**Visit note: rental firm, knee CPM machine**

The customer rents rehabilitation equipment to hospital wards and clinics. They want a knee CPM (continuous passive motion) machine. It lies on the couch, carries the patient's leg after surgery, and slowly bends and straightens knee and hip under power. We should plan for 400 a year.

Units change patient every week or two, are carried between sites, and meet spilled drinks and disinfectant. They run up to 6 hours a day, 250 days a year, for five years.

What they need:

- Either leg, up to 25 kg.
- Knee travel from 10° past straight to 120° of bend, at every leg setting.
- Up to 30 N m at the knee. It must turn back when the patient resists more than the therapist has set.
- At least 150° a minute at the top speed setting, anywhere in the travel.
- Patients of 150 to 190 cm: knee axis to sole 430 to 540 mm, and at least 120 mm of thigh adjustment.
- Foot support that tilts 20° and turns 25° each way.
- Whatever fails, the knee is never taken more than 15° past straight.
- If the power fails, the leg stays where it is.
- The patient holds a control with a stop key, which must work even if the electronics hang.
- Footprint on the couch at most 1100 mm long. Width at most 360 mm over everything but the cords, because the other leg lies beside it.
- At most 17 kg, so that one person can carry it.
- It must not tip on a 10° slope with the heaviest leg in it.
- Padding comes off without tools for washing, and fuses are changed without opening the machine.
- Earthed 230 V, 50 Hz socket; IEC 60601-1.

**Design reasoning**

## What the leg asks of the machine

Four requirements set the layout. The thigh must swing about the patient's own hip, which lies beyond the machine. The drive must hold 25 kg without power. It must feel the patient's resistance. An error near straight must not over-extend the knee.

Five years at 6 hours a day and 250 days a year is 7,500 hours.

## Swinging about a hip that isn't there

| Choice | Option | Result at the brief's limits |
|---|---|---|
| Linkage | Thigh frame hinged at the real hip | The pivot lies about 155 mm beyond the machine's end, so the footprint grows to about 1,170 mm. One arm would also lie between the patient's legs. Out. |
| | Motor at the knee | One side frame takes all the torque, the motor's weight rides high on the leg frame, and the thigh still needs a linkage to swing about the hip. Out. |
| | **Six-bar linkage, pushed by a carriage** | The thigh swings about a nearly fixed virtual hip, and everything heavy stays in the base. |
| Drive | Toothed belt, 30 mm pulley | 560 N × 15 mm = 8.4 N m at 16 rpm, so the gearbox must give over eight times the torque that the ball screw needs. Out. |
| | Self-locking 12 × 3 screw | 25 mm/s takes 500 rpm. At 30 % efficiency, 14 W of output takes 47 W at the shaft, before the motor's own losses. Out. |
| | **12 × 10 ball screw behind a worm gear** | 16 W at the shaft, 48 W at the motor's leads, and the worm holds the leg. |

The supports pivot at the hip end, 25 mm above the couch. Cranks tie them to the calf frame, and curved links tie them to the thigh frame. A strut under the calf runs down to the carriage, whose pivot is 99 mm up and travels 648 mm.

## Thrust, speed and the screw

The motor gives 1 N m at 150 rpm. Thrust is 2π × 1 × 0.9 / 0.010 = 565 N, rated at 560 N. Speed is 25 mm/s.

- **Need:** the heaviest leg asks an estimated 275 N. At the knee, 30 N m takes a further 65 N at 120° and 279 N at straight. The controller allows 420 N in all, so the two peaks must not coincide, yet both come near straight.
- **Speed:** 30 N m / 65 N is a lever of 0.46 m at full bend. There 25 mm/s gives 186° a minute as drawn, and about 178° with the longest thigh, the slowest case.
- **Screw life:** (6,300 / 560)³ million turns × 10 mm is about 14,000 km. The duty is 675 km at most.
- **Buckling:** with a 10 mm core and pinned ends over 728 mm, the limit is about 1.9 kN against a 600 N stall.
- **Guides:** thrust acts 65 mm above the screw, so 560 N pitches the carriage with 36 N m. The leg's 245 N, 41 mm from the carriage's middle, can add 10 N m. Two long blocks on 15 mm rails share this, about 23 N m each. Their life over the 675 km has yet to be worked out from the maker's moment rating.

## Feeling resistance behind a worm

A worm's friction hides the load from the motor current, so the foot block is the load cell. Its bearing seat hangs on two webs, each 2.5 mm thick, 12 mm long and 36 mm high. At 600 N each sees 300 × 6 / 37.5 = 48 MPa, and one carries a strain gauge.

## Keeping the knee from over-extending

A carriage limit alone cannot protect every leg setting, because thigh length shifts the knee angle. The knee therefore has its own end switch at −10.5° and a dowel in a curved slot on each side, which stops it at −12°. At straight, a 600 N stall and the leg's 275 N, which pushes the same way, give 875 × 0.107 = 94 N m. Shared evenly, two 5 mm dowels at 18 mm radius take 2.6 kN each, or 132 MPa in shear.

## Frames and telescopes

Side frames are 22 × 1.5 tube, 230 mm apart, with a section modulus of 464 mm³. The worst place is the calf tube beside the strut. A 600 N stall and the leg's 245 N make 650 N at the carriage's pivot. If that acts square to the 313 mm lever, each tube sees 325 × 313 / 464 = 219 MPa. In S235, which yields at 235, that would be a thin margin.

Rods of 14 mm slide in acetal liners, and pointed knobs lock them in dimples every 11 mm. With the longest thigh, the same load on the hip rods gives up to 325 × 179 / 269 = 216 MPa, as thin a margin. IEC 60601-1 asks at least 2.5 against breaking for parts that carry a patient, which S235 gives only up to 144 MPa. The calf tubes, the strut, which bends as hard, the support tubes, at up to 325 × 236 / 464 = 165 MPa, and the hip rods must keep a tensile strength of at least 2.5 × 219 = 548 MPa beside their welds. They are of 25CrMo4, bought normalised with 650 MPa or more, of which about 550 can be counted on beside a TIG weld. That is only just enough at the present stall, so weld samples are to be pulled. The foot rods stand out 198 mm at most. With half of a 25 kg load on each, they see 123 × 198 / 269 = 90 MPa. Their dimples face sideways, near the neutral axis of that bending.

The linkage's pivots run dry in flanged plastic bushes on stainless pins, so no journal rusts and none needs grease.

## Making 400 a year

| Pieces | Material | Process, and what it asks |
|---|---|---|
| Frame tubes, strut, bow | Steel S235; calf tubes, support tubes and strut in 25CrMo4 | Sawn, bent, welded, powder coated; seats reamed after welding |
| Sliding rods | Steel S235; hip rods in 25CrMo4 | Hip rods bent hot and cooled in air, then heated to about 200 °C before their eyes are welded on, lest the weld crack; all dimpled, chrome plated |
| Curved links | Stainless 304, 4 mm | Laser-cut, bush seats reamed |
| Knuckles, end blocks, carriage | Aluminium 6061-T6 | Milled; bearing seats bored in the outline's set-up |
| Spine | Aluminium 6063-T6 | Sawn channel, drilled |
| Base plate, stirrup, footplate | Aluminium 5052-H32 | Laser-cut; the foot parts bent |
| Liners, pistons | Acetal | Turned; the liner's end slit so that it snaps in |
| Housing | ABS V0, 3 mm | Vacuum-formed; walls lean about 3° |
| Track strips, lips | Aluminium 6063-T6, EPDM | Extruded, cut to length |
| Handset shells | ABS | Injection moulded; they need bosses and thin walls |
| Keypad | Silicone | Pressed |
| Pads, straps | Foam, coated cloth, webbing | Cut and sewn |

Motor, ball screw, rails, bearings, bushes, knobs, buckles, display and medical power supply are bought.

## Mains, stop and cords

Fuses, push button and cord gland sit in the cover. One sleeved loop takes the mains to a touch-proof plug, and a sheet wall keeps these parts from the carriage. The 24 V, 65 W supply covers the motor's 50 W at its 2.1 A limit and the electronics' 2.5 W.

The handset's stop key breaks a relay's holding circuit directly, so the motor loses power without the controller's help.

Two coiled cords leave through the hip arms, one to the handset and one to the knee sensors. Inside, they are tied outside the spine's flange, clear of the carriage. Rubber lips close the track's slot, and the spine's floor has drains for what gets past them.

## Assembly and service

1. Spine and rails go on the base plate, then the screw drive, blade and hip frame.
2. The motor is lined up and its screws are tightened last, from the foot end.
3. The electrics follow. The cover is wired on the bench, plugged in and lowered over the blade.
4. The supports are hung on the hip pins, and the leg frame is lowered so that its fork straddles the blade. A sleeve and one bolt join them.
5. Links, foot parts, knee sensors, handset and slings follow. The sensor drum is turned until the end switch trips at −10.5°.

To open the base, the fork's bolt and sleeve come out first and the leg frame is swung clear on its hip pivots. Then six screws are undone from beneath.

## Check against the brief

The model below still lacks the stronger motor and the longer stroke with its pads. Both must be in it before release.

- **25 kg leg, either side:** drive sufficient for the leg alone, at an estimated 275 N of the 420 N allowed; the frame just reaches 2.5 against breaking by calculation, and a stall test of it is needed.
- **−10° to 120°:** missed at short thigh settings, where bending ends at about 118°. Some 13 mm more stroke would cure it, but would cut the stable slope to about 7°. The stroke must grow by that much, and the pads under the hip arms must reach further toward the hip, by an amount to be worked out, to hold 10°; the footprint has 99 mm to spare. The carriage has only 2 mm left at either end, so rails, screw and base must grow with the stroke. The longest thigh then bends to about 123.6°, so the room in the dowels' slots, which end at 124°, must be checked.
- **30 N m and turning back:** 30 N m is missed near straight with the heaviest leg. At −10° with the shortest thigh the lever is only about 80 mm, so up to 275 + 375 = 650 N is needed and 420 N allowed. The motor must be stronger and the limit higher, both sized for that. A 700 N stall, for instance, would put 250 MPa in the calf tubes and ask 626 MPa beside their welds, more than 25CrMo4 keeps there, so frame and supply must be sized anew with the motor. Turning back is to be tested, above all past straight, where the lever shrinks.
- **150° a minute:** about 178° at the slowest, by estimate; to be tested at each thigh setting.
- **Knee to sole 430 to 540 mm:** met, 430 to 584 mm. The footplate's sole sits 56 mm from its tilt pivot. With 8 mm more, the range would start at 438 mm and leave out patients under about 153 cm. The heel shelf and the two heel pads are 8 mm shorter for it.
- **Thigh adjustment 120 mm:** met, 143 mm.
- **Foot 20° and 25°:** met. From square to the calf, the foot tilts about 21° toward the shin and 29° away, and it turns 30° each way. With the longest leg fully bent and the toes tilted away, the low knob clears the track by an estimated 8 mm.
- **15° past straight:** the stops stand at −12°; to be tested with the drive stalled against them.
- **Holds without power:** the worm gear is rated self-locking; to be tested with the heaviest leg.
- **Stop key independent of the controller:** provided by the relay circuit; to be tested with the controller halted.
- **Footprint and width:** met at the present stroke, 1,001 of 1,100 mm and 322 of 360 mm.
- **17 kg:** estimated at 14 kg; to be weighed.
- **10° slope:** estimated at 10.6° with the present stroke; to be tested with the longer one and its pads.
- **Washing:** met; pads peel off by hand, once the toe rings are passed through their slots. The sling webbing stays and is wiped.
- **Fuses from outside:** met, under screw caps on the housing's side wall.
- **Earthed 230 V socket:** met, with an earthed CEE 7/7 plug.
- **400 a year:** the processes are chosen for it; not costed.
- **7,500 hours, spills, IEC 60601-1:** the frame only just reaches the standard's 2.5 against breaking, by calculation and at the present stall. Its fatigue isn't shown: 675 km is some 520,000 bends, and the stress beside the welds must be worked out for them before release. So must the guides' life. The rest is to be tested. Motor brushes and dry bushes are the likely wear parts.

Two small sizes matter. Each fixed bearing may be up to 0.12 mm narrower than its nominal width, and a seat as deep as the pair would then leave end play. The foot block's face is therefore 0.4 mm lower behind the cover, which presses on the bearings alone; its two screws are tightened to only 0.4 N m. They then press with about 1,000 N, more than the 600 N stall, and bend the cover to about 180 MPa, below its yield. The pocket in the back of the sensor drum's cap is 24 mm wide, which leaves 1.6 mm behind the tapped hole in the cap's rim; 26 mm would leave only 0.6.

design.py (build123d, millimetres) builds the pieces and their assembly, and ends with product, the parts list, where each made piece names the folder of its shop programs. Its other words: bodies: what moves as one, the first standing still; joins: how the copies of a body hold; joints: a tree, each at 0 in the pose drawn; stops: copies that meet at the end of a range; loops: pins that close a linkage; couples: gears, screws, belts and cables; followers: pushed along until they touch; cables: drawn only; order: each copy with the way it comes from, and how far; show: about six seconds of the product at work; bends: pressed aside as the other moves; carries: the load of its use; yearly: how many are made in a year; spec: the ratings, loads, sizes and flows of such a product; drives: what moves each axis; tools: tool points with their payload; unit: two parts of one bought reducer or screw. Part 1 of 5:

FILE: design.py
"""Knee and hip passive motion machine: one ball screw drives a six-bar linkage that carries the leg."""

import functools
import math

from build123d import *


LOW = (Align.CENTER, Align.CENTER, Align.MIN)
HIGH = (Align.CENTER, Align.CENTER, Align.MAX)
SIDES = (-1, 1)  # near, far

# Linkage: pivots as (x, z), slopes in degrees
HALF = 115  # from the middle to each side frame
PIVOT_A = (0, 25)
PIVOT_B = (112, 182)
PIVOT_E = (620, 99)
KNEE = (143, 410)
CALF_SLOPE = -15.7
THIGH_SLOPE = 42.4
SUPPORT_SLOPE = 42
STRUT_SLOPE = -45
FOOT_SLOPE = -20
KNEE_TO_C = 113
C_DROP = 19
KNEE_TO_D = 207
KNEE_TO_F = 436
STROKE = (-394, 254)
KNEE_DRAWN = THIGH_SLOPE - CALF_SLOPE


def frame(at, slope):
    """A link's own axes: x along it, y across the bed."""
    return Pos(at[0], 0, at[1]) * Rot(0, -slope, 0)


def spot(place, x=0, y=0, z=0):
    return (place * Pos(x, y, z)).position


def seen_from(place, point):
    """A point of the machine as (x, z) in a link's own axes."""
    local = (place.inverse() * Pos(point)).position
    return local.X, local.Z


def outward(side, x, out, z=0):
    """A place on a side frame, `out` from the tube's axis, with z pointing away from the leg."""
    return Pos(x, side * (HALF + out), z) * Rot(-90 * side, 0, 0)


def upright(side, x, out, z, thick):
    """A plate that stands the same way up on both sides, its inner face `out` from the tube's axis."""
    return Pos(x, side * (HALF + out) + thick * (side > 0), z) * Rot(90, 0, 0)


def handed(side, x):
    """On a tube's axis, with y pointing away from the leg and z still up."""
    return Pos(x, side * HALF, 0) * Rot(0, 0, 90 - 90 * side)


def in_tube(side, x, way):
    """On a tube's axis, with z along it (way 1 or -1) and y pointing away from the leg."""
    return Plane((x, side * HALF, 0), x_dir=(0, 0, -side * way), z_dir=(way, 0, 0)).location


def along_bed(x, way=1, y=0, z=0):
    """A place whose z points to the foot end (way 1) or to the hip end (-1), and whose x points up."""
    return Plane((x, y, z), x_dir=(0, 0, 1), z_dir=(way, 0, 0)).location


FLIP = Rot(180, 0, 0)
CALF = frame(KNEE, CALF_SLOPE)
THIGH = frame(KNEE, THIGH_SLOPE)
SUPPORT = frame(PIVOT_B, SUPPORT_SLOPE)
FOOT = CALF * Pos(KNEE_TO_F, 0, 0) * Rot(0, CALF_SLOPE - FOOT_SLOPE, 0)
POINT_A, POINT_B, POINT_E = (Vector(x, 0, z) for x, z in (PIVOT_A, PIVOT_B, PIVOT_E))
POINT_C = spot(CALF, KNEE_TO_C, 0, -C_DROP)
POINT_D = spot(THIGH, -KNEE_TO_D)

# Frame tubes
TUBE_D = 22
TUBE_WALL = 1.5
TUBE_R = TUBE_D / 2
TUBE_BORE = TUBE_D - 2 * TUBE_WALL
TUBE_START = 30  # from the knee axis
THIGH_END = 238
CALF_END = 346
SUPPORT_ENDS = (-56, 183)  # from pivot B
BOW_D = 12
BOW_AT = 227
BOW_LEAN = 5
BOW_DEPTH = 138
BOW_BEND = 75
STRUT_FOOT = (631, 116)
STRUT_BEND = 98  # leaves the bender a straight to clamp
STRUT_SHORT = 2.5  # the coped ends stop short of the calf tubes' axes
STRUT = frame(STRUT_FOOT, STRUT_SLOPE + 180)
STRUT_ANGLE = CALF_SLOPE - STRUT_SLOPE
STRUT_DEPTH = -seen_from(CALF, STRUT.position)[1] / math.sin(math.radians(STRUT_ANGLE))
PLATE = 4  # cranks, curved links, fork lugs and stirrup
THICK_PLATE = 6  # blade
CRANK_R = 13
CRANK_TAIL = 156
CRANK_TAIL_HALF = 7.5
CRANK_SLOPE = 60
LINK_WIDTH = 27
LINK_OUT = 24  # from the tube's axis to the curved link
LINK_SWING = 21.5  # each leg of the S against the line between its pivots
LINK_BEND = 60
LINK_SPAN = (POINT_D - POINT_B).length
LINK = frame((POINT_D.X, POINT_D.Z), math.degrees(math.atan2(POINT_B.Z - POINT_D.Z, POINT_B.X - POINT_D.X)))

# Pivots: plastic flanged bushes on stainless spigots
BOSS_D = 16
SPIGOT_D = 7.95
SPIGOT_L = 5.7
BUSH_SEAT = 10
BUSH_FLANGE = 1
CALF_BOSS = (24, TUBE_D - 2 * BUSH_FLANGE - 0.4)  # diameter, length; it sits in a saddle and turns between two cranks
FORK_R = 8
FORK_PLAY = 0.6  # over the flanges of the blade's bushes: room for the welds' scatter and the coat
FORK_GAP = THICK_PLATE + 2 * BUSH_FLANGE + FORK_PLAY
FORK_HALF = FORK_GAP / 2 + PLATE
FORK_LEAD = 0.8  # chamfer round each lug's inner face
FORK_HOLE = 6
FORK_SLEEVE = (FORK_HOLE - 0.05, 17, 4.2)  # outside, length, bore; it enters from the side through both lugs, and the bolt clamps its ends
FORK_KNURL = (FORK_HOLE + 0.1, 3.5, 0.8)  # diameter, length, lead-in; it keeps the sleeve from turning in the near lug
CRANK_HOLE = 8
CRANK_PIN_L = TUBE_D + 2 * PLATE
SADDLE_START = 7  # where a boss with a saddle begins, from the tube's axis
PIVOT_TAP = (5, 11, 14)  # thread, its depth, drilled depth
EYE_D = 26
EYE_L = 18
EYE_BORE = 14
EYE_FLOOR = 9
HIP_PIN_D = 11.95
HIP_PIN_HEAD = (18, 3)
HIP_PIN_TAP = (6, 13, 16)
HIP_LUG_R = 16
HIP_LUG_T = 8
HIP_LUG_HOLE = 12
HIP_LUG_OUT = -EYE_L / 2 - BUSH_FLANGE - HIP_LUG_T
HIP_PIN_L = HIP_LUG_T + EYE_L + 2 * BUSH_FLANGE + 0.6

# Telescopes
ROD_D = 14
ROD_BEND = 25
ROD_TAP = (5, 13, 16)
DIMPLE_PITCH = 11
DIMPLE_COUNT = 17
DIMPLE_D = 8
DIMPLE_DEPTH = 2.2
THIGH_TRAVEL = (-9 * DIMPLE_PITCH, 4 * DIMPLE_PITCH)
CALF_TRAVEL = (-4 * DIMPLE_PITCH, 10 * DIMPLE_PITCH)
KNOB_FROM_END = 18
KNOB_BOSS_D = 14
KNOB_BOSS_TOP = 19
KNOB_HOLE = 8.5
LINER_L = 40
LINER_LIP = 2
LINER_BORE = 14.3
LINER_BEAD = (19.9, 36, 1)  # diameter, from the lip, land; it snaps into a groove in the tube
LINER_RELIEF = (15.5, 16)  # diameter, depth: room for the fingers to give with the rod inside
LINER_SLITS = (6, 1.5)  # count, width; as deep as the relief, they leave fingers that are strained 0.9 % as the bead goes in
LINER_GROOVE = (20.1, 35.7, 3)  # diameter, from the tube's mouth, width
PISTON_D = 18.6
PISTON_L = 12
PISTON_FLOOR = 6
PISTON_RECESS = 10
TUBE_SEAT = 19.3  # reamed for liners and knuckles
SEAT_LEAD = 0.4  # chamfer at the mouth of each seat
SEATED_D = TUBE_SEAT - 0.05
CROSS_PIN_D = 4
SUPPORT_KNOB = SUPPORT_ENDS[0] + KNOB_FROM_END
CALF_KNOB = CALF_END - KNOB_FROM_END
HIP_ROD_TOP = SUPPORT_ENDS[0] + LINER_L + THIGH_TRAVEL[1]
HIP_ROD_FOOT = seen_from(SUPPORT, POINT_A)
ROD_STOP_AT = HIP_ROD_TOP + PISTON_L - THIGH_TRAVEL[0] + CROSS_PIN_D / 2  # a pin across the support tube is the rod's inner stop
FOOT_ROD_ENDS = (CALF_END - LINER_L - CALF_TRAVEL[1], KNEE_TO_F - 19)

# Knobs
KNOB_R = 27.5
KNOB_LOBE = 11
KNOB_FLANK = 70  # each lobe's arc from its tip, degrees
KNOB_HEAD = 13
KNOB_HUB = (20, 12)
KNOB_THREAD = 8
POINTED_STUD = 16
CLAMP_STUD = 25
TURN_KNOB = (11, 2)  # head, hub: low, so that it clears the track with the longest leg and the toes tilted away
TURN_STUD = 16
KNOB_SEAT = ROD_D / 2 - DIMPLE_DEPTH + POINTED_STUD

# Knee hinge
KNUCKLE_D = 48
KNUCKLE_GAP = 0.5  # each face from the tube's axis
KNUCKLE_STEP = 24.5
KNUCKLE_BLEND = 4.5
KNUCKLE_SPIGOT = (SEATED_D, 22)
KNUCKLE_PIN_AT = 41
KNEE_BORE = 10
KNEE_BUSH_SEAT = 12
KNEE_RECESS = (22, 4.5)
KNEE_SCREWS = 16  # two M3 on the tube's line, for the clip or the sensor drum
KNEE_STOPS = (-12, 124)  # a pin in a curved slot stops each hinge just past straight, whatever the thigh's length
KNEE_STOP_R = 18
KNEE_STOP_PIN = (5, 16, 9)  # diameter, length, depth in the calf knuckle
KNEE_STOP_SEAT = KNEE_STOP_PIN[0] - 0.03  # a press fit
KNEE_STOP_AT = Vector(KNEE_STOP_R, 0).rotate(Axis.Z, sum(KNEE_STOPS) / 2)
KNEE_SWING = (KNEE_STOPS[1] - KNEE_STOPS[0]) / 2 - 0.5  # each way; the pin's play in the slot gives the last half degree
CAP_D = 42
CAP_FIT = CAP_D - 0.2
CAP_T = 4
CAP_POCKET = (17, 2.2)
CAP_SCREWS = 12  # two black M3 on the tube's line
KNEE_PIN_HEAD = (16, 2)
KNEE_PIN_SEAT = TUBE_R - CAP_T - KNUCKLE_GAP
KNEE_PIN_L = 17.5
KNEE_PIN_GROOVE = (9.6, 13.8, 1.1)  # diameter, from the head, width
MAGNET = (6, 3)  # the knee sensor reads it across an air gap
KNEE_PIN_SOCKET = (MAGNET[0] + 0.1, MAGNET[1])
END_SWITCH = (5, 0.5, 22)  # thread, pitch, length: a Hall switch in the sensor drum ends extension with any thigh length
END_SWITCH_TRIP = -10.5  # knee angle; the carriage is 2.1 from the stops there, and brakes within 0.9
END_SWITCH_R = 17
END_SWITCH_ANGLE = 130
END_SWITCH_AT = Vector(END_SWITCH_R, 0).rotate(Axis.Z, END_SWITCH_ANGLE)  # on drum and calf knuckle
END_SWITCH_NUT = (END_SWITCH[0], 7, 2.5)  # it locks the switch from under the drum
END_SWITCH_HOLE = 7
END_SWITCH_RECESS = (10, 3)
END_MAGNET_AT = Vector(END_SWITCH_R, 0).rotate(Axis.Z, 180 - END_SWITCH_ANGLE - END_SWITCH_TRIP)  # on the thigh knuckle; the switch has a magnet of its own, its poles along the arc
DRUM_SCREW_HOLE = 4.5  # the drum turns 2.7 degrees each way on its pilot, which sets the switch
DRUM_L = 24
DRUM_BORE = 40
DRUM_FLOOR = 8.5
DRUM_PILOT = (KNEE_RECESS[0] - 0.05, 1.5)
DRUM_GLAND = (8, 14.5)  # thread, height
DRUM_CAP_T = 5
DRUM_CAP_POCKET = (24, 3)  # leaves 1.6 behind the tapped hole in the rim
DRUM_CAP_SCREW = Rot(0, 0, 120) * Pos(0, 0, DRUM_L - DRUM_CAP_T / 2) * Rot(-90, 0, 0)  # on the drum: z points out through its rim
DRUM_CAP_TAP = (2, 6, 7)
SENSOR_SEAT = 16

# Foot
PEAR_R = 22
PEAR_T = 3
PEAR_TAIL = (KNEE_TO_F - CALF_END - LINER_LIP + CALF_TRAVEL[0], 10)  # length, half width; it is the rod's inner stop
PEAR_OUT = -ROD_D / 2 - PEAR_T
FRICTION = (42, 1)
STIRRUP_HALF = HALF + PEAR_OUT - FRICTION[1]
STIRRUP_BACK = 107
STIRRUP_WIDTH = 40
STIRRUP_LOBE = 25
STIRRUP_BEND = 4
TURN_DROP = 20  # the footplate's axis below the stirrup's middle
CLAMP_HOLE = 12.4
CLAMP_SEAT = 12.2  # reamed for the nut's knurled collar
CLAMP_COLLAR = (CLAMP_SEAT + 0.1, 2.5, 0.8)  # diameter, length, lead-in
CLAMP_NUT = (18, 6)
CLAMP_SPIGOT = (12, 11)
SPACER = (36, 14, 12.5)
TURN_SPACER = (SPACER[0], 4.5, SPACER[2])
STOP_PIN = (5, 8)  # it runs in a curved slot
STOP_SLOT = 5.3
TILT_STOP_R = 15
TURN_STOP_R = 30
TILT_RANGE = (-25, 25)
TURN_RANGE = (-30, 30)
SHEET = 2.5
SHEET_BEND = 2.5
SOLE_AT = 56  # the pad's face is 430 from the knee axis with the shortest calf
SOLE_HALF = 55
SOLE_TOE = 190
TOE_R = 50
HEEL_FACET = 33  # rise and run of the 45 degree face between sole and heel shelf
HEEL_DROP = 90
HEEL_TIP = -15
HEEL_BEND = 3
TAB_HEIGHT = 19
TAB_WIDTHS = (52, 41)  # toe, heel
TAB_SLOT = (33, 8, 11.5)  # length, width, from the plate; a ring turned on edge passes it with its webbing
TOE_TAB_AT = 81
CHANNEL_HALF = 40
CHANNEL_SPAN = (-44, 132, 155)  # lower end, top of its web, top of its legs
CHANNEL_BACK = STIRRUP_BACK - PLATE - FRICTION[1]
SOLE = Pos(SOLE_AT, 0, 0) * Rot(0, -90, 0)  # on the footplate: z toward the foot, x toward the toes
FACET = Pos(SOLE_AT - HEEL_FACET / 2, 0, HEEL_FACET / 2 - HEEL_DROP) * Rot(0, -45, 0)
SHELF = Pos(0, 0, -HEEL_DROP)

CLOTH = 1
TAPE = (25, 1)  # hook-and-loop: width, and thickness of each half; every pad peels off for washing
TAPE_PAIR = 2 * TAPE[1]
FOOT_TAPE_L = 90
SOLE_TAPES_AT = (-20, 140)
BINDING = 9  # height of the tape that is sewn round the sole pad
CUSHION_H = 16
CUSHION_EDGE = 7
FOOT_PAD = (-51, 193)
HEEL_PAD = (28, 2 * SOLE_HALF)
HEEL_PAD_AT = 3
WEB = 1.5
WEB_WIDTH = 30
WEB_BEND = 2
SLING_HALF = 97
SLING_BEND = 70
SLING_WRAP = 80
PAD_FOAM = 10
PAD_LENGTHS = {"thigh": 100, "calf": 190}
BAND_HEIGHTS = {"long": 112, "short": 84}
CALF_SLING = frame((355, 257), -3)
CALF_BANDS = (-70, 66)
THIGH_PAD_AT = 182
THIGH_BUCKLE = 167
CALF_BUCKLES = (139, 279)
SEAT = (30, 23, 2)  # the plate that carries a buckle
SEAT_SCREWS = (8, 16)
BUCKLE_BASE = 4
BUCKLE_OUT = TUBE_R + SEAT[2]
TAIL_OUT = BUCKLE_OUT + BUCKLE_BASE + WEB / 2
TAIL_TOP = 26
TAIL_DROPS = {"short": 33, "long": 64}
RING_WIRE = 3.6
RING_LOOP = RING_WIRE / 2 + 0.1
ANKLE_RISE = 150
ANKLE_LAP = (38, 98)  # the strap closes on its own other end by hook-and-loop, between these heights
RING_DROPS = {"toe": 2, "heel": 24}
STRAP_IN = SOLE_HALF + WEB / 2
STRAP_OUT = STRAP_IN + WEB + 2 * WEB_BEND
STRAP_UNDER = -SHEET - WEB / 2  # the ankle strap passes behind the footplate, which takes its pull

# Handset: x across, y up from the knee axis, z outward from the seam
HANDSET_OUTLINE = ((27, -78), (36.5, -15), (39, 103))
HANDSET_FRONT = 12
HANDSET_BACK = 18
HANDSET_WALL = 2.2
HANDSET_DRAFT = 1.5
HANDSET_SCREWS = [(s * x, y) for x, y in ((30.6, 94), (24, -22)) for s in SIDES]
HANDSET_BOARD_Z = 0.8
HANDSET_BOARD = ((30, -28), (34, 98))
HANDSET_SEAT = -1.2  # where the screws' heads bear
HANDSET_PLUG = (0, -18)  # a side-entry header, its mouth toward the cord
DISPLAY_PLUG = (0, 72)
CORD_HOLE = (12, 9)  # oval, so that the bend relief can't turn
CORD_GRIP_AT = -64  # a bar squeezes the cord's sheath onto a boss of the front shell
CORD_GRIP_GAP = 3.7
CORD_GRIP_BOSS = (6, 3.6)  # outside at its tip, core at its root
CORD_GRIP_POST = (4.6, 1.6)
CORD_GRIP_SCREWS = [(side * 7.5, CORD_GRIP_AT) for side in SIDES]
CORD_BAR = (22, 7, 3)
OVERLAY = ((29, -22), (33, 98))
OVERLAY_T = 0.5
WINDOW = (48, 63, 55)  # width, height, middle
ROUND_KEYS = [(-19, 9), (0, 9), (-9.5, -8)]
SQUARE_KEYS = [(17, 9), (17, -8)]  # start, stop
KEY_D = 12.5
KEY_SQUARE = 11
KEY_PLAY = 0.25
TACT_HEIGHT = 5
KEY_GAP = 0.5
BOARD_T = 1.6
CLIP_T = 0.8
CLIP_BEND = 4 * CLIP_T
CLIP_WIDTH = 27
CLIP_JAW = 36.9
CLIP_LIP = 27
CLIP_HEADS = 1.7  # the handset lies on the heads of the clip's screws
HANDSET = CALF * outward(-1, 0, TUBE_R + CLIP_T + CLIP_HEADS + HANDSET_BACK)

# Housing: its outline at each height
HOUSING_WALL = 3
HOUSING_ROWS = [  # z, hip end, wing half width, wing end, waist start, waist half width, waist end, shoulder, foot half width, foot end, corner
    (2, 116, 148, 176, 228, 80, 605, 668, 151, 985, 22),
    (22, 117, 147, 175, 227, 79, 605, 668, 150, 984, 22),
    (29, 117.4, 143, 175, 227, 78.65, 605, 668, 149.65, 983.65, 22),
    (36, 117.8, 130, 181, 226, 78.3, 605, 668, 149.3, 983.3, 20),
    (46, 118.5, 107, 194, 226, 77.8, 605, 668, 148.8, 982.8, 17),
    (55, 121, 82, 200, 232, 76, 606, 669, 147, 982, 14),
    (62, 125, 65, 200, 250, 72, 608, 671, 143, 980, 14),
    (70, 131, 55, 200, 270, 64, 611, 674, 136, 973, 14),
    (77, 137, 48, 200, 280, 53, 615, 678, 126, 962, 12),
    (81, 143, 41, 200, 280, 43, 620, 683, 114, 950, 10),
    (82, 149, 34, 200, 280, 34, 626, 689, 100, 937, 8),
]
HOUSING_RIM, HOUSING_HIP, WING_HALF, WING_END, WAIST_START, WAIST_HALF, WAIST_END, SHOULDER, FOOT_HALF, HOUSING_END, _ = HOUSING_ROWS[0]
HOUSING_TOP = HOUSING_ROWS[-1][0]
HOUSING_LEAN = 0.05  # draft of the side walls
SLOT_WIDTH = 10
SLOT_ENDS = (PIVOT_E[0] + STROKE[0] - 24, PIVOT_E[0] + STROKE[1] + 24)
TRACK_ENDS = (160, 924)
TRACK_SPAN = (10, 29)  # the fork under the strut runs between the strips
TRACK_HEIGHT = 8
TRACK_SCREWS = [(x, side * 20) for side in SIDES for x in range(182, 903, 180)]
LIP_SPAN = (8, 16)  # its flat root, from the middle; the lips meet like a roof over the slot, and part round the blade
LIP_T = (0.8, 1.5)  # tip, root
LIP_RISE = 3.5
LIP_REBATE = 1.3  # the strip squeezes the lip's root onto the housing
SWITCH_HOLE = 22.3
GLAND_HOLE = 12.3
FUSE_HOLE = 12.3


def on_near_wall(start, end, along, z):
    """A place on a near wall of the housing, whose rim runs from `start` to `end`, with z pointing out."""
    corner = Vector(*start, HOUSING_RIM)
    run = (Vector(*end, HOUSING_RIM) - corner).normalized()
    rise = Vector(0, HOUSING_LEAN, 1)
    return Plane(corner + run * along + rise * (z - HOUSING_RIM), x_dir=run, z_dir=run.cross(rise)).location


SLANTED_WALL = ((WAIST_END, -WAIST_HALF), (SHOULDER, -FOOT_HALF))
SIDE_WALL = (SLANTED_WALL[1], (HOUSING_END, -FOOT_HALF))
GLAND = on_near_wall(*SLANTED_WALL, 27, 27)
SWITCH = on_near_wall(*SLANTED_WALL, 63, 28)
FUSE_HOLDERS = [on_near_wall(*SIDE_WALL, along, 30) for along in (72, 96)]  # the fuses are changed from outside

# Chassis and drive
MAT = (30, 200, 1)
MATS_AT = (187, 950)  # clear of the screws' heads
BASE_T = 3
BASE_TOP = MAT[2] + BASE_T
BASE_INSET = 4.5
BASE_WINDOW = (205, 870, 84)  # under the spine, which closes it: ends, width
BASE_RELIEF = 8  # round the rails' nuts that lie outside the window
ARM = 20
ARM_WALL = 1.5
ARM_Y = 105
ARM_ENDS = (24, 150)
ARM_CAP = 3
ARM_PAD = (56, 10)  # from under the hip lug, so that the machine stands a slope of 10 degrees with any rated leg
ARM_PAD_AT = (8 + ARM_PAD[0] / 2, HALF + HIP_LUG_OUT + HIP_LUG_T / 2)
ARM_Z = BASE_TOP + ARM / 2
GROMMET_AT = 95
GROMMET_HOLE = 12  # the cords pass it with their plugs on
CROSS_X = 131
CROSS_BOLTS = 70
CROSS_SPACER = (4.3, 8, 20)  # passes the tube's upper wall, so that the bolt clamps only the lower one
CROSS_SCREWS = 18
CROSS_ACCESS = 10.5  # the screws' heads pass the hip wall and bear inside the other
SPINE = (120, 20, 2)
SPINE_ENDS = (CROSS_X + ARM / 2, 900)
SPINE_TOP = BASE_TOP + SPINE[2]
SPINE_SCREWS = [(x, side * 50) for x in (330, 520, 710) for side in SIDES]
DRAINS_AT = (230, 385, 540, 695, 850)  # what gets past the lips leaves by the spine's floor
DRAIN_D = 6
CLINCH = {3: (4.2, 6.3, 1.5), 4: (5.4, 7.9, 2), 5: (6.4, 8.7, 2)}  # self-clinching nuts: hole, body, height
TIES_AT = (250, 420, 590)  # the cables are tied outside the spine's far flange, clear of the carriage
TIE_HOLE = (4, 9)  # diameter, above the couch
SCREW_Z = 34
GUIDE_Y = 36
RAIL = (15, 10, 722)  # miniature profile rail 15: width, height, length
RAIL_PITCH = 40
RAIL_HOLES = 18
RAIL_SINK = (3.5, 6, 4.5)  # hole, counterbore, its depth
GUIDE_BLOCK = (58.8, 32, 16, 4)  # long type: length, width, top and underside above the rail's foot
GUIDE_TAPS = [(x, y) for x in (-12.5, 12.5) for y in (-12.5, 12.5)]
BLOCK_HALF = 52
BLOCK_TOP = 54
HIP_BLOCK = (SPINE_ENDS[0], 153)
FOOT_BLOCK = (877, 897)
RAIL_X = (HIP_BLOCK[1] + FOOT_BLOCK[0]) / 2
RAIL_SCREWS = [(RAIL_X + (k - (RAIL_HOLES - 1) / 2) * RAIL_PITCH, side * GUIDE_Y) for side in SIDES for k in range(RAIL_HOLES)]
HIP_BLOCK_SCREWS = [(sum(HIP_BLOCK) / 2, side * GUIDE_Y) for side in SIDES]
FOOT_BLOCK_X = sum(FOOT_BLOCK) / 2
FLEXURE = (28, 40)  # the foot block is the load cell: its bearing seat hangs on a web at each side, between these distances from the middle
FLEXURE_T = 2.5  # 600 N of thrust bends the webs 0.02, at 48 MPa
FLEXURE_ROOT = 1
FLEXURE_WINDOW = (15, 6)  # it frees the seat from the block's sole: middle above the couch, height
FOOT_BLOCK_SCREWS = [(FOOT_BLOCK_X + x, side * (FLEXURE[1] + BLOCK_HALF) / 2) for x in (-5.5, 5.5) for side in SIDES]
BLOCK_TAP = (4, 13, 15.5)
FLOATING_BEARING = (8, 22, 7, 12.5)  # 608: bore, outside, width, inner ring
FIXED_BEARING = (10, 26, 8, 15.1)  # 6000
BEARING_WINDOW = 20
SCREW_SHOULDER = FOOT_BLOCK[1] - 2 * FIXED_BEARING[2]
COVER = (50, 34, 3)
COVER_GAP = 0.4  # to the block: the cover presses on the bearings alone, which may be 0.24 narrower as a pair
COVER_SCREWS = 19
COVER_TAP = (4, 9, 12)
SCREW_D = 12
SCREW_LEAD = 10
SCREW_L = SCREW_SHOULDER - HIP_BLOCK[1]
JOURNAL_L = 25
DRIVE_END = (8, 10)
NUT_D = 24
NUT_FLANGE = (40, 30, 10)
NUT_SCREWS = [(16 * math.cos(math.radians(a)), 16 * math.sin(math.radians(a))) for a in (45, 135, 225, 315)]
NUT_TAP = (4, 10, 13)
CARRIAGE_X = PIVOT_E[0] - 41  # 2 mm past each end of the stroke it meets the end block
CARRIAGE_L = 60
CARRIAGE_BOSS = (19.5, -18, 21)  # round the nut: half width, underside and top from the screw's axis
CARRIAGE_WING = (53, SPINE_TOP + GUIDE_BLOCK[2] - SCREW_Z, 6.5)  # on the guide blocks: half width, underside, thickness
CARRIAGE_TOP = SCREW_Z + CARRIAGE_BOSS[2]
CARRIAGE_SCREWS = [(x, side * GUIDE_Y + y) for side in SIDES for x, y in GUIDE_TAPS]
BLADE_FOOT = (-27, 47, 26)  # from the carriage's middle: hip edge, foot edge, half width
BLADE_SCREWS = [(x, side * 14) for x in (-19, 11) for side in SIDES]
BLADE_TAP = (5, 10, 12.5)
BLADE_BEVEL = 2  # it parts the track's lips
BLADE_BUSH_SEAT = 8
LIMIT_Y = 20
LIMIT_PITCH = 9.5
LIMIT_REACH = 11.2  # from a switch's screws to its lever as it trips; the lever has 3 mm of travel left
LIMITS_AT = (CARRIAGE_X + STROKE[0] + BLADE_FOOT[0] - LIMIT_REACH, CARRIAGE_X + STROKE[1] + BLADE_FOOT[1] + LIMIT_REACH)
LIMIT_TAP = (2, 6.5, 8)
COUPLING_AT = SCREW_SHOULDER + JOURNAL_L
MOTOR_FACE = 935
MOTOR_SCREWS = [(y, SCREW_Z + z) for y in (-16, 40) for z in (-14, 14)]
BRACKET_T = 3
BRACKET_SPAN = (-26, 50)
BRACKET_PLAY = 1.2  # round the gearbox's pilot and screws, which are tightened last, with a setting sleeve over both coupling hubs
MOTOR_HOLE = 5 + BRACKET_PLAY
BRACKET_TOE = 903
BRACKET_TOP = 58
BRACKET_BOLTS = [(912, y) for y in (-17, 41)]
CUSHION_T = 2
ANCHOR = (20, 15, 15.5)  # glued inside the housing: along the wall, high, deep
ANCHOR_HOLE = 8.5
ANCHORS = [(x, half - HOUSING_WALL - HOUSING_LEAN * (BASE_TOP + ANCHOR[1] / 2 - HOUSING_RIM) - 0.1, side) for x, half in ((147, WING_HALF), (715, FOOT_HALF), (915, FOOT_HALF)) for side in SIDES]
ANCHOR_SCREWS = [(x, side * (y - ANCHOR_HOLE)) for x, y, side in ANCHORS]

# Electrics
SUPPLY_AT = (840, -108)
SUPPLY_HOLES = [(x, y) for x in (-49, 49) for y in (-16.5, 16.5)]
SUPPLY_SCREWS = [(SUPPLY_AT[0] + x, SUPPLY_AT[1] + y) for x, y in SUPPLY_HOLES]
CONNECTOR_AT = (722, -89)  # the cover, wired on the bench, plugs into it from the foot end
CONNECTOR_TAPS = (5, 17)
CONNECTOR_SCREWS = [(CONNECTOR_AT[0] - x, CONNECTOR_AT[1]) for x in CONNECTOR_TAPS]
LOOP_CORD = 7  # the cover's four cores reach their plug in one sleeve, clipped under the roof; what hangs free is too short to reach the rim
LOOP_CLIP_X = 710
LOOP_CLIP = (10, 1.2, 11.5)  # width, thickness, from its screw to its cord
LOOP_TURN_X = 762
EARTH_AT = (722, -123)
GUARD_ENDS = (620, 885)  # a wall between the mains parts and the carriage
GUARD_SPAN = (-77, -62)
GUARD_TOP = HOUSING_TOP - HOUSING_WALL - 1.5  # no core passes between it and the roof
GUARD_FOLD = 9  # its top is folded away from the mains parts, so that they meet no cut edge
GUARD_SLOPE = (40, 70.5, 75)  # its hip end follows the roof down: length, lower and upper height
GUARD_T = 1
GUARD_SCREWS = [(x, -71) for x in (650, 860)]
MAIN_BOARD_AT = (790, 104)
MAIN_BOARD = (95, 70)
MAIN_BOARD_HOLES = [(x, y) for x in (-43, 43) for y in (-30.5, 30.5)]
STANDOFFS = [(MAIN_BOARD_AT[0] + x, MAIN_BOARD_AT[1] + y) for x, y in MAIN_BOARD_HOLES]
STANDOFF_L = 10
MAIN_BOARD_TOP = BASE_TOP + STANDOFF_L + BOARD_T
SOCKETS = {  # JST XH, 2.5 pitch: ways, x, y, turn
    "motor": (5, 41, 8, 90), "foot limit": (2, 12, -29, 0),
    "hip limit": (2, -41, -18, 90), "knee": (4, -41, -3.5, 90), "handset": (6, -41, 15, 90)}
SUPPLY_PLUG = (28, -28, 0)  # JST VH: x, y, turn
SUPPLY_PITCH = 3.96
SUPPLY_PIN_HOLE = 1.7
GAUGE_PLUG = (-8, -28, 270)  # JST PH, 2 pitch: x, y, turn
COIL_CORD = 4.5
COIL_R = 7.5
COIL_PITCH = 6.5
CORD_CLIP_ARM = 7.5  # from a clip's screw to its cord
CORD_CLIPS = [(ARM_ENDS[1] + 11, side * (ARM_Y - CORD_CLIP_ARM)) for side in SIDES]
BASE_SCREWS = {4: [*HIP_BLOCK_SCREWS, *FOOT_BLOCK_SCREWS, *SPINE_SCREWS, *[(CROSS_X, s * CROSS_BOLTS) for s in SIDES], *BRACKET_BOLTS, *ANCHOR_SCREWS, EARTH_AT], 3: [*SUPPLY_SCREWS, *CONNECTOR_SCREWS, *GUARD_SCREWS, *STANDOFFS, *CORD_CLIPS]}
CLEARANCE = {2: 2.4, 3: 3.4, 4: 4.5, 5: 5.5}
TAP_DRILL = {2: 1.6, 3: 2.5, 4: 3.3, 5: 4.2, 6: 5}
SUNK_HEAD = 2.24  # ISO 10642 head over its thread


# Shapes that several pieces share


def turned(*profile):
    """A solid about z from (diameter, z) corners."""
    with BuildPart() as part:
        with BuildSketch(Plane.XZ):
            Polygon(*[(d / 2, z) for d, z in profile], align=None)
        revolve(axis=Axis.Z)
    return part.part


def tapped(thread, depth, drilled):
    """The room of a blind tapped hole that runs down from z = 0, with the drill's point."""
    core = TAP_DRILL[thread]
    return turned((0, 0), (thread, 0), (thread, -depth), (core, -depth), (core, -drilled), (0, -drilled - 0.18 * core))


def dimple():
    """The point of a 118 degree drill, sunk below z = 0."""
    rim = 0.3 * DIMPLE_D - DIMPLE_DEPTH
    return turned((0, -DIMPLE_DEPTH), (DIMPLE_D, rim), (DIMPLE_D, 1), (0, 1))


def rounded_outline(*corners):
    """A face through (x, y) or (x, y, radius) corners."""
    with BuildSketch() as outline:
        Polygon(*[c[:2] for c in corners], align=None)
        for x, y, radius in (c for c in corners if len(c) == 3):
            fillet(outline.vertices().sort_by_distance((x, y, 0))[0], radius)
    return outline.sketch


def both_halves(*corners):
    """Corners on the +x side, and their mirror images."""
    return [*corners, *[(-c[0], *c[1:]) for c in reversed(corners)]]


def strip(start, heading, thick, moves):
    """The section of a bent strip. Its middle starts at `start`; a move is a length, or (angle, inner radius)."""
    at, flanks = Vector(start), ([], [])
    across = lambda a: Vector(0, 1).rotate(Axis.Z, a)
    ends = [Edge.make_line(at + across(heading) * thick / 2, at - across(heading) * thick / 2)]
    for move in moves:
        if isinstance(move, tuple):
            angle, inner = move
            radius = math.copysign(inner + thick / 2, angle)
            centre = at + across(heading) * radius
            for flank, off in zip(flanks, (thick / 2, -thick / 2)):
                flank.append(Edge.make_three_point_arc(*[centre + across(heading + angle * k / 2) * (off - radius) for k in range(3)]))
            heading += angle
            at = centre - across(heading) * radius
        else:
            to = at + across(heading - 90) * move
            for flank, off in zip(flanks, (thick / 2, -thick / 2)):
                flank.append(Edge.make_line(at + across(heading) * off, to + across(heading) * off))
            at = to
    ends.append(Edge.make_line(at + across(heading) * thick / 2, at - across(heading) * thick / 2))
    face = Face(Wire([*ends, *flanks[0], *flanks[1]]))
    return face if face.normal_at().Z > 0 else -face


def through(thick, *corners, then=()):
    """The section of a strip whose middle runs through (x, y) ends and (x, y, inner radius) corners."""
    legs = [Vector(b[:2]) - Vector(a[:2]) for a, b in zip(corners, corners[1:])]
    headings = [math.degrees(math.atan2(leg.Y, leg.X)) for leg in legs]
    moves = [legs[0].length]
    for corner, leg, before, after in zip(corners[1:], legs[1:], headings, headings[1:]):
        angle = (after - before + 180) % 360 - 180
        taken = (corner[2] + thick / 2) * math.tan(math.radians(abs(angle) / 2))
        moves[-1:] = [moves[-1] - taken, (angle, corner[2]), leg.length - taken]
    return strip(corners[0], headings[0], thick, [*moves, *then])


def mirrored(half):
    with BuildSketch() as section:
        add(half)
        mirror(about=Plane.YZ)
    return section.sketch


def across_the_bed(section, length):
    """A strip of that section in the y-z plane, as long as `length` along x."""
    with BuildPart() as part:
        with BuildSketch(Plane.YZ.offset(-length / 2)):
            add(section)
        extrude(amount=length)
    return part.part


def curved_slot(radius, middle, swing):
    with BuildSketch() as slot:
        SlotArc(Edge.make_circle(radius, start_angle=middle + swing[0], end_angle=middle + swing[1]), STOP_SLOT)
    return slot.sketch


def round_tube(start, end, *seats):
    """A frame tube along x; a seat is (the end that it starts from, its depth along x)."""
    with BuildPart() as tube:
        with BuildSketch(Plane.YZ.offset(start)):
            Circle(TUBE_R)
            Circle(TUBE_BORE / 2, mode=Mode.SUBTRACT)
        extrude(amount=end - start)
        for at, depth in seats:
            with BuildSketch(Plane.YZ.offset(at)):
                Circle(TUBE_SEAT / 2)
            extrude(amount=depth, mode=Mode.SUBTRACT)
            chamfer(tube.edges().filter_by_position(Axis.X, at - 0.1, at + 0.1).sort_by(SortBy.RADIUS)[0], SEAT_LEAD)
    return tube.part


def liner_groove(mouth, way):
    """The room of the groove that a liner's bead snaps into; the tube runs from its mouth along x (way 1 or -1)."""
    diameter, at, width = LINER_GROOVE
    with BuildPart() as groove:
        with BuildSketch(Plane.YZ.offset(mouth + way * at)):
            Circle(diameter / 2)
        extrude(amount=way * width)
    return groove.part


def u_tube(diameter, depth, bend):
    """A U that lies in the x-y plane with its bottom on the y axis and its legs along +x."""
    with BuildPart() as tube:
        with BuildLine() as path:
            FilletPolyline((depth, -HALF), (0, -HALF), (0, HALF), (depth, HALF), radius=bend)
        with BuildSketch(Plane.YZ.offset(depth)):
            with Locations((-HALF, 0)):
                Circle(diameter / 2)
                Circle(diameter / 2 - TUBE_WALL, mode=Mode.SUBTRACT)
        sweep(path=path.line)
    return tube.part


# Housing and track


def eased(rows, step):
    """Rows about `step` apart, on curves that pass through the given ones and never overshoot them."""
    gaps = [math.hypot(b[0] - a[0], max(abs(b[k] - a[k]) for k in (1, 5, 8))) for a, b in zip(rows, rows[1:])]
    rates = [[(v - u) / h for u, v in zip(a, b)] for a, b, h in zip(rows, rows[1:], gaps)]
    slopes = [rates[0], *([2 * p * q / (p + q) if p * q > 0 else 0 for p, q in zip(a, b)] for a, b in zip(rates, rates[1:])), [0, *rates[-1][1:]]]
    out = []
    for k, h in enumerate(gaps):
        count = max(round(h / step), 1)
        for t in (i / count for i in range(count)):
            out.append([(1 + 2 * t) * (1 - t) ** 2 * a + t * (1 - t) ** 2 * h * p + t * t * (3 - 2 * t) * b + t * t * (t - 1) * h * q for a, b, p, q in zip(rows[k], rows[k + 1], slopes[k], slopes[k + 1])])
    return [*out, rows[-1]]


def housing_ring(z, hip, wing, wing_end, waist_start, waist, waist_end, shoulder, foot, foot_end, corner):
    """Points round the housing at one height: straight walls with blended corners."""
    corners = [Vector(x, y, z) for x, y in ((hip, 0), (hip, wing), (wing_end, wing), (waist_start, waist), (waist_end, waist), (shoulder, foot), (foot_end, foot), (foot_end, 0))]
    blends = [(corner, corner, 7), (20, 20, 2), (20, 40, 4), (36, 14, 14), (16, 34, 8), (48, 48, 10)]  # before, after, points on the wall before
    half, start = [], corners[0]
    for k, (before, after, count) in enumerate(blends):
        a, c, b = corners[k:k + 3]
        p = c + (a - c).normalized() * min(before, 0.36 * (a - c).length)
        q = c + (b - c).normalized() * min(after, 0.36 * (b - c).length)
        half += [start + (p - start) * (i / count) for i in range(count)]
        half += [p * (1 - t) ** 2 + c * 2 * t * (1 - t) + q * t * t for t in (i / 6 for i in range(6))]
        start = q
    half += [start + (corners[-1] - start) * (i / 5) for i in range(6)]
    return half + [Vector(p.X, -p.Y, z) for p in half[-2:0:-1]]


@functools.cache
def housing_body(inset=0):
    """The housing's outer shape, or that shape `inset` inside its skin."""
    rings = [housing_ring(*row) for row in eased(HOUSING_ROWS, 4)]
    run = [0]
    for i in range(len(rings[0])):
        run.append(run[-1] + math.prod((ring[(i + 1) % len(ring)] - ring[i]).length for ring in rings) ** (1 / len(rings)))
    sections = []
    for k, ring in enumerate(rings):
        points = []
        for i, p in enumerate(ring):
            inward = (ring[(i + 1) % len(ring)] - ring[i - 1]).cross(rings[min(k + 1, len(rings) - 1)][i] - rings[max(k - 1, 0)][i]).normalized()
            inward = Vector(0, 0, -1) if ring is rings[-1] else Vector(inward.X, inward.Y, 0) if ring is rings[0] else inward
            points.append(p + inward * inset)
        sections.append(Wire([Edge.make_spline(points, periodic=True, parameters=run)]))
    return Solid.make_loft(sections)


NOTCH = (ARM + 1, BASE_TOP + ARM + 0.5)  # for each hip arm: width, top
WALL_HOLES = [(GLAND, GLAND_HOLE), (SWITCH, SWITCH_HOLE), *[(place, FUSE_HOLE) for place in FUSE_HOLDERS]]


def make_housing():
    with BuildPart() as housing:
        add(housing_body())
        add(housing_body(HOUSING_WALL), mode=Mode.SUBTRACT)
        with BuildSketch(Plane.XY.offset(HOUSING_TOP + 1)):
            with Locations((sum(SLOT_ENDS) / 2, 0)):
                SlotOverall(SLOT_ENDS[1] - SLOT_ENDS[0], SLOT_WIDTH)
            with Locations(*TRACK_SCREWS):
                Circle(CLEARANCE[3] / 2)
        extrude(amount=-HOUSING_WALL - 2, mode=Mode.SUBTRACT)
        with Locations(*[(HOUSING_HIP, side * ARM_Y, 0) for side in SIDES]):
            Box(20, *NOTCH, align=LOW, mode=Mode.SUBTRACT)
        for place, hole in WALL_HOLES:
            with Locations(place):
                Cylinder(hole / 2, 12, mode=Mode.SUBTRACT)
    return housing.part


def track_section():
    """Half-round outside, with a rebate underneath for the lip's root."""
    inner, outer = TRACK_SPAN
    with BuildSketch() as section:
        add(rounded_outline((inner, 0), (outer, 0), (outer, 2.5, 2), (outer - 7, TRACK_HEIGHT, 12), (inner, TRACK_HEIGHT, 3)))
        with Locations((inner, 0)):
            Rectangle(LIP_SPAN[1] + 0.5 - inner, LIP_REBATE, align=Align.MIN, mode=Mode.SUBTRACT)
    return section.sketch


def lip_section():
    (knee, root), (tip, thick) = LIP_SPAN, LIP_T
    return rounded_outline((knee, 0), (root, 0), (root, thick), (knee, thick), (0, LIP_RISE + tip), (0, LIP_RISE))


TRACK_L = TRACK_ENDS[1] - TRACK_ENDS[0]
TRACK_HOLES = [(x - sum(TRACK_ENDS) / 2, y) for x, y in TRACK_SCREWS if y > 0]
TRACK_PILOT = (2.4, 6)


def make_track_strip():
    with BuildPart() as track:
        add(across_the_bed(track_section(), TRACK_L))
        with Locations(*TRACK_HOLES):
            Cylinder(TRACK_PILOT[0] / 2, TRACK_PILOT[1], align=LOW, mode=Mode.SUBTRACT)
    return track.part


def make_track_lip():
    return across_the_bed(lip_section(), TRACK_L)


def make_anchor():
    along, high, deep = ANCHOR
    lean = HOUSING_LEAN * high / 2
    with BuildPart() as anchor:
        with BuildSketch(Plane.YZ):
            Polygon((-deep, 0), (lean, 0), (-lean, high), (-deep, high), align=None)
        extrude(amount=along / 2, both=True)
        with Locations((0, -ANCHOR_HOLE, high)):
            Hole(4 / 2)
    return anchor.part


# Chassis


def make_base_plate():
    hip, end = HOUSING_HIP + BASE_INSET, HOUSING_END - BASE_INSET
    wing, waist, foot = (half - BASE_INSET for half in (WING_HALF, WAIST_HALF, FOOT_HALF))
    far = [(hip, wing, 20), (WING_END - 3, wing, 40), (WAIST_START - 3, waist, 50), (WAIST_END + 3, waist, 45), (SHOULDER + 3, foot, 54), (end, foot, 42)]
    with BuildPart() as plate:
        extrude(rounded_outline(*[(x, -y, r) for x, y, r in far], *reversed(far)), BASE_T)
        with BuildSketch():
            with Locations((sum(BASE_WINDOW[:2]) / 2, 0)):
                RectangleRounded(BASE_WINDOW[1] - BASE_WINDOW[0], BASE_WINDOW[2], 6)
            with Locations(*[(x, y) for x, y in RAIL_SCREWS if x < BASE_WINDOW[0]]):
                Circle(BASE_RELIEF / 2)
        extrude(amount=BASE_T, mode=Mode.SUBTRACT)
        for thread, places in BASE_SCREWS.items():
            with Locations(*[Pos(x, y) * Rot(180, 0, 0) for x, y in places]):
                CounterSinkHole(CLEARANCE[thread] / 2, SUNK_HEAD * thread / 2, counter_sink_angle=90)
    return plate.part


def make_mat():
    with BuildPart() as mat:
        with BuildSketch():
            RectangleRounded(MAT[0], MAT[1], 5)
        extrude(amount=MAT[2])
    return mat.part


def make_arm_pad():
    with BuildPart() as pad:
        with BuildSketch():
            RectangleRounded(*ARM_PAD, 3)
        extrude(amount=BASE_TOP)
    return pad.part


SPINE_HOLES = {CLEARANCE[4]: [*HIP_BLOCK_SCREWS, *FOOT_BLOCK_SCREWS], CLINCH[4][0]: SPINE_SCREWS, CLINCH[3][0]: RAIL_SCREWS, DRAIN_D: [(x, 0) for x in DRAINS_AT]}


def make_spine():
    width, height, wall = SPINE
    with BuildPart() as spine:
        with BuildSketch(Plane.YZ.offset(SPINE_ENDS[0])):
            Rectangle(width, height, align=(Align.CENTER, Align.MIN))
            with Locations((0, wall)):
                Rectangle(width - 2 * wall, height, align=(Align.CENTER, Align.MIN), mode=Mode.SUBTRACT)
        extrude(amount=SPINE_ENDS[1] - SPINE_ENDS[0])
        for diameter, places in SPINE_HOLES.items():
            with Locations(*places):
                Hole(diameter / 2)
        with Locations(*[Pos(x, width / 2, TIE_HOLE[1] - BASE_TOP) * Rot(-90, 0, 0) for x in TIES_AT]):
            Hole(TIE_HOLE[0] / 2, wall)
    return spine.part


def square_tube(start, end):
    with BuildPart() as tube:
        with BuildSketch(Plane.YZ.offset(start)):
            RectangleRounded(ARM, ARM, 2 * ARM_WALL)
            RectangleRounded(ARM - 2 * ARM_WALL, ARM - 2 * ARM_WALL, ARM_WALL, mode=Mode.SUBTRACT)
        extrude(amount=end - start)
    return tube.part


def make_hip_arm():
    with BuildPart() as arm:
        add(square_tube(*ARM_ENDS))
        with Locations((GROMMET_AT, 0, 0)):
            Cylinder(GROMMET_HOLE / 2, ARM, align=LOW, mode=Mode.SUBTRACT)
    return arm.part


CROSS_HALF = ARM_Y - ARM / 2
CROSS_SPACER_HOLE = CROSS_SPACER[1] + 0.5


def make_cross_tube():
    with BuildPart() as tube:
        add(square_tube(-CROSS_HALF, CROSS_HALF))
        with Locations(*[(side * CROSS_BOLTS, 0, 0) for side in SIDES]):
            Hole(CLEARANCE[4] / 2)
            Cylinder(CROSS_SPACER_HOLE / 2, ARM, align=LOW, mode=Mode.SUBTRACT)
        with Locations(*[Pos(side * CROSS_SCREWS, 0, 0) * Rot(90, 0, 0) for side in SIDES]):
            Hole(CLEARANCE[5] / 2)
            Cylinder(CROSS_ACCESS / 2, ARM, align=HIGH, mode=Mode.SUBTRACT)
    return tube.part


def make_arm_cap():
    with BuildPart() as cap:
        with BuildSketch():
            RectangleRounded(ARM, ARM, 2 * ARM_WALL)
        extrude(amount=ARM_CAP)
    return cap.part


def make_hip_lug():
    root, low = ARM_ENDS[0] - ARM_CAP, BASE_TOP - PIVOT_A[1]
    with BuildPart() as lug:
        with BuildSketch() as outline:
            Circle(HIP_LUG_R)
            add(rounded_outline((-9, -HIP_LUG_R + 3), (2, low, 18), (root, low), (root, low + ARM), (0, low + ARM + 8)))
            fillet(outline.vertices().sort_by_distance((HIP_LUG_R, 1))[0], 5)
            Circle(HIP_LUG_HOLE / 2, mode=Mode.SUBTRACT)
        extrude(amount=HIP_LUG_T)
    return lug.part

def end_block(ends, screws, limit_at):
    """What the hip and foot blocks share: tapped holes for their feet and for a limit switch."""
    with BuildPart() as block:
        with BuildSketch(Plane.YZ.offset(ends[0])):
            add(rounded_outline(*both_halves((BLOCK_HALF, SPINE_TOP), (BLOCK_HALF, BLOCK_TOP, 6))))
        extrude(amount=ends[1] - ends[0])
        with Locations(*[Pos(x, y, SPINE_TOP) * Rot(180, 0, 0) for x, y in screws]):
            add(tapped(*BLOCK_TAP), mode=Mode.SUBTRACT)
        with Locations(*[(limit_at, LIMIT_Y + side * LIMIT_PITCH / 2, BLOCK_TOP) for side in SIDES]):
            add(tapped(*LIMIT_TAP), mode=Mode.SUBTRACT)
    return block.part


def make_hip_block():
    with BuildPart() as block:
        add(end_block(HIP_BLOCK, HIP_BLOCK_SCREWS, LIMITS_AT[0]))
        with BuildSketch(Plane.YZ.offset(HIP_BLOCK[0])):
            with Locations((0, SCREW_Z)):
                Circle(FLOATING_BEARING[1] / 2)  # the 608 floats in it
            with Locations(*[(side * CROSS_SCREWS, ARM_Z) for side in SIDES]):
                Circle(5 / 2)
        extrude(amount=HIP_BLOCK[1] - HIP_BLOCK[0], mode=Mode.SUBTRACT)
    return block.part


def make_foot_block():
    with BuildPart() as block:
        add(end_block(FOOT_BLOCK, FOOT_BLOCK_SCREWS, LIMITS_AT[1]))
        with Locations(Plane.YZ.offset(FOOT_BLOCK[1])):
            with Locations((0, SCREW_Z)):
                CounterBoreHole(BEARING_WINDOW / 2, FIXED_BEARING[1] / 2, 2 * FIXED_BEARING[2])  # two 6000 bearings
            with Locations(*[(side * COVER_SCREWS, SCREW_Z) for side in SIDES]):
                add(tapped(*COVER_TAP), mode=Mode.SUBTRACT)
        (inner, outer), (level, high), thick = FLEXURE, FLEXURE_WINDOW, FOOT_BLOCK[1] - FOOT_BLOCK[0]
        with BuildSketch(Plane.YZ.offset(FOOT_BLOCK[0])):
            with Locations((0, level)):
                SlotOverall(2 * outer, high)
        extrude(amount=thick, mode=Mode.SUBTRACT)
        with BuildSketch(Plane((FOOT_BLOCK_X, 0, level))):
            with GridLocations(thick + FLEXURE_T, inner + outer, 2, 2):
                RectangleRounded(thick, outer - inner, FLEXURE_ROOT)
        extrude(amount=BLOCK_TOP - level, mode=Mode.SUBTRACT)
        with BuildSketch(Plane.YZ.offset(FOOT_BLOCK[1])):
            with Locations((0, level)):
                Rectangle(inner + outer, BLOCK_TOP, align=(Align.CENTER, Align.MIN))
        extrude(amount=-COVER_GAP, mode=Mode.SUBTRACT)
    return block.part


def make_bearing_cover():
    with BuildPart() as cover:
        with BuildSketch():
            RectangleRounded(COVER[0], COVER[1], 8)
            Circle(BEARING_WINDOW / 2 + 0.5, mode=Mode.SUBTRACT)
            with GridLocations(2 * COVER_SCREWS, 0, 2, 1):
                Circle(CLEARANCE[4] / 2, mode=Mode.SUBTRACT)
        extrude(amount=COVER[2])
    return cover.part


def sleeve(outside, length, bore, edge=0.3):
    with BuildPart() as part:
        Cylinder(outside / 2, length, align=LOW)
        chamfer(part.edges().filter_by(GeomType.CIRCLE), edge)
        Hole(bore / 2)
    return part.part


def make_carriage():
    (boss, low, top), (wing, seat, thick) = CARRIAGE_BOSS, CARRIAGE_WING
    with BuildPart() as carriage:
        with BuildSketch(Plane.YZ.offset(-CARRIAGE_L / 2)):
            add(rounded_outline(*both_halves((boss, low), (boss, seat), (wing, seat), (wing, seat + thick), (boss, seat + thick), (boss, top))))
            Circle(NUT_D / 2, mode=Mode.SUBTRACT)
        extrude(amount=CARRIAGE_L)
        with Locations(*CARRIAGE_SCREWS):
            Hole(CLEARANCE[3] / 2)
        with Locations(Plane.YZ.offset(CARRIAGE_L / 2)):
            with Locations(*NUT_SCREWS):
                add(tapped(*NUT_TAP), mode=Mode.SUBTRACT)
        with Locations(*[(x, y, top) for x, y in BLADE_SCREWS]):
            add(tapped(*BLADE_TAP), mode=Mode.SUBTRACT)
    return carriage.part


def make_blade_foot():
    hip, foot, half = BLADE_FOOT
    with BuildPart() as plate:
        with BuildSketch():
            with Locations(((hip + foot) / 2, 0)):
                RectangleRounded(foot - hip, 2 * half, 2)  # its ends work the limit switches
            with Locations(*BLADE_SCREWS):
                Circle(CLEARANCE[5] / 2, mode=Mode.SUBTRACT)
        extrude(amount=PLATE)
    return plate.part


def blade_blank():
    low = CARRIAGE_TOP + PLATE - PIVOT_E[1]
    with BuildPart() as blank:
        with BuildSketch():
            add(rounded_outline((-50, low), (3, low), (FORK_R, low + 15), (FORK_R, 0), (-FORK_R, 0), (-FORK_R, low + 15, 8), (-50, low + 7, 4)))
            Circle(FORK_R)
        extrude(amount=THICK_PLATE)
    return blank.part


def make_blade():
    with BuildPart() as blade:
        add(blade_blank())
        foot = blade.edges().group_by(Axis.Y)[0]
        chamfer(blade.edges().filter_by(Plane.XY) - foot, BLADE_BEVEL)
        Hole(BLADE_BUSH_SEAT / 2)
    return blade.part


def make_motor_bracket():
    foot, back = BASE_TOP + CUSHION_T + BRACKET_T / 2, MOTOR_FACE - BRACKET_T / 2
    with BuildPart() as bracket:
        with BuildSketch(Plane.XZ.offset(-BRACKET_SPAN[1])):
            add(through(BRACKET_T, (BRACKET_TOE, foot), (back, foot, BRACKET_T), (back, BRACKET_TOP)))
        extrude(amount=BRACKET_SPAN[1] - BRACKET_SPAN[0])
        with Locations(*BRACKET_BOLTS):
            Hole(CLEARANCE[4] / 2)
        with BuildSketch(Plane.YZ.offset(MOTOR_FACE)):
            with Locations(*MOTOR_SCREWS):
                Circle(CLINCH[5][0] / 2)
            with Locations((0, SCREW_Z)):
                Circle((16 + BRACKET_PLAY) / 2)  # pilot of the gearbox
        extrude(amount=-BRACKET_T, mode=Mode.SUBTRACT)
    return bracket.part


def make_motor_cushion():
    with BuildPart() as cushion:
        with BuildSketch():
            add(rounded_outline(*[(x, y, 3) for x, y in ((BRACKET_TOE, BRACKET_SPAN[0]), (MOTOR_FACE - 6, BRACKET_SPAN[0]), (MOTOR_FACE - 6, BRACKET_SPAN[1]), (BRACKET_TOE, BRACKET_SPAN[1]))]))
            with Locations(*BRACKET_BOLTS):
                Circle(CLEARANCE[4] / 2, mode=Mode.SUBTRACT)
        extrude(amount=CUSHION_T)
    return cushion.part


def make_mains_guard():
    foot, wall, top = BASE_TOP + GUARD_T / 2, GUARD_SPAN[1] - GUARD_T / 2, GUARD_TOP - GUARD_T / 2
    hip, (run, low, high) = GUARD_ENDS[0], GUARD_SLOPE
    with BuildPart() as guard:
        with BuildSketch(Plane.YZ.offset(hip)):
            add(through(GUARD_T, (GUARD_SPAN[0], foot), (wall, foot, GUARD_T), (wall, top, GUARD_T), (wall + GUARD_FOLD, top)))
        extrude(amount=GUARD_ENDS[1] - hip)
        with BuildSketch(Plane.XZ.offset(-wall)):
            Polygon((hip, low), (hip + run, high), (hip + run, GUARD_TOP), (hip, GUARD_TOP), align=None)
        extrude(amount=GUARD_FOLD, both=True, mode=Mode.SUBTRACT)
        with Locations(*GUARD_SCREWS):
            Hole(CLEARANCE[3] / 2)
    return guard.part


def make_main_board():
    with BuildPart() as board:
        with BuildSketch():
            RectangleRounded(*MAIN_BOARD, 2)
            with Locations(*MAIN_BOARD_HOLES):
                Circle(3.2 / 2, mode=Mode.SUBTRACT)
            with Locations(Pos(*SUPPLY_PLUG[:2]) * Rot(0, 0, SUPPLY_PLUG[2])), GridLocations(SUPPLY_PITCH, 0, 2, 1):
                Circle(SUPPLY_PIN_HOLE / 2, mode=Mode.SUBTRACT)
        extrude(amount=BOARD_T)
    return board.part


# Frame tubes and links

THIGH_SEATS = [(-TUBE_START, -KNUCKLE_SPIGOT[1] - 1)]
CALF_SEATS = [(TUBE_START, KNUCKLE_SPIGOT[1] + 1), (CALF_END, -LINER_L - 1)]
SUPPORT_SEATS = [(SUPPORT_ENDS[0], LINER_L + 1)]


def make_thigh_tube():
    with BuildPart() as tube:
        add(round_tube(-THIGH_END, -TUBE_START, *THIGH_SEATS))
        with Locations((-KNUCKLE_PIN_AT, 0, 0)):
            Hole(CROSS_PIN_D / 2)
    return tube.part


def make_calf_tube():
    with BuildPart() as tube:
        add(round_tube(TUBE_START, CALF_END, *CALF_SEATS))
        add(liner_groove(CALF_END, -1), mode=Mode.SUBTRACT)
        with Locations((KNUCKLE_PIN_AT, 0, 0)):
            Hole(CROSS_PIN_D / 2)
        with Locations(Pos(CALF_KNOB, 0, 0) * Rot(-90, 0, 0)):
            Cylinder(KNOB_HOLE / 2, TUBE_D, align=LOW, mode=Mode.SUBTRACT)
    return tube.part


def make_support_tube():
    with BuildPart() as tube:
        add(round_tube(*SUPPORT_ENDS, *SUPPORT_SEATS))
        add(liner_groove(SUPPORT_ENDS[0], 1), mode=Mode.SUBTRACT)
        with Locations(Pos(ROD_STOP_AT, 0, 0) * Rot(90, 0, 0)):
            Hole(CROSS_PIN_D / 2)
        with Locations((SUPPORT_KNOB, 0, 0)):
            Cylinder(KNOB_HOLE / 2, TUBE_D, align=LOW, mode=Mode.SUBTRACT)
    return tube.part


BOW_SHORT = 7  # the coped ends begin this far from the thigh tubes' axes
BOW = THIGH * Pos(-BOW_AT, 0, 0) * Rot(0, BOW_LEAN - 90, 0) * Pos(-BOW_DEPTH, 0, 0)


def coped(tube, depth, angle):
    """A U whose legs are notched for tubes that cross them at `depth`, at that angle."""
    with BuildPart() as part:
        add(tube)
        with Locations(*[Pos(depth, side * HALF, 0) * Rot(0, 90 - angle, 0) for side in SIDES]):
            Cylinder(TUBE_R, 120, mode=Mode.SUBTRACT)
    return part.part


def make_thigh_bow():
    return coped(u_tube(BOW_D, BOW_DEPTH - BOW_SHORT, BOW_BEND), BOW_DEPTH, 90 + BOW_LEAN)
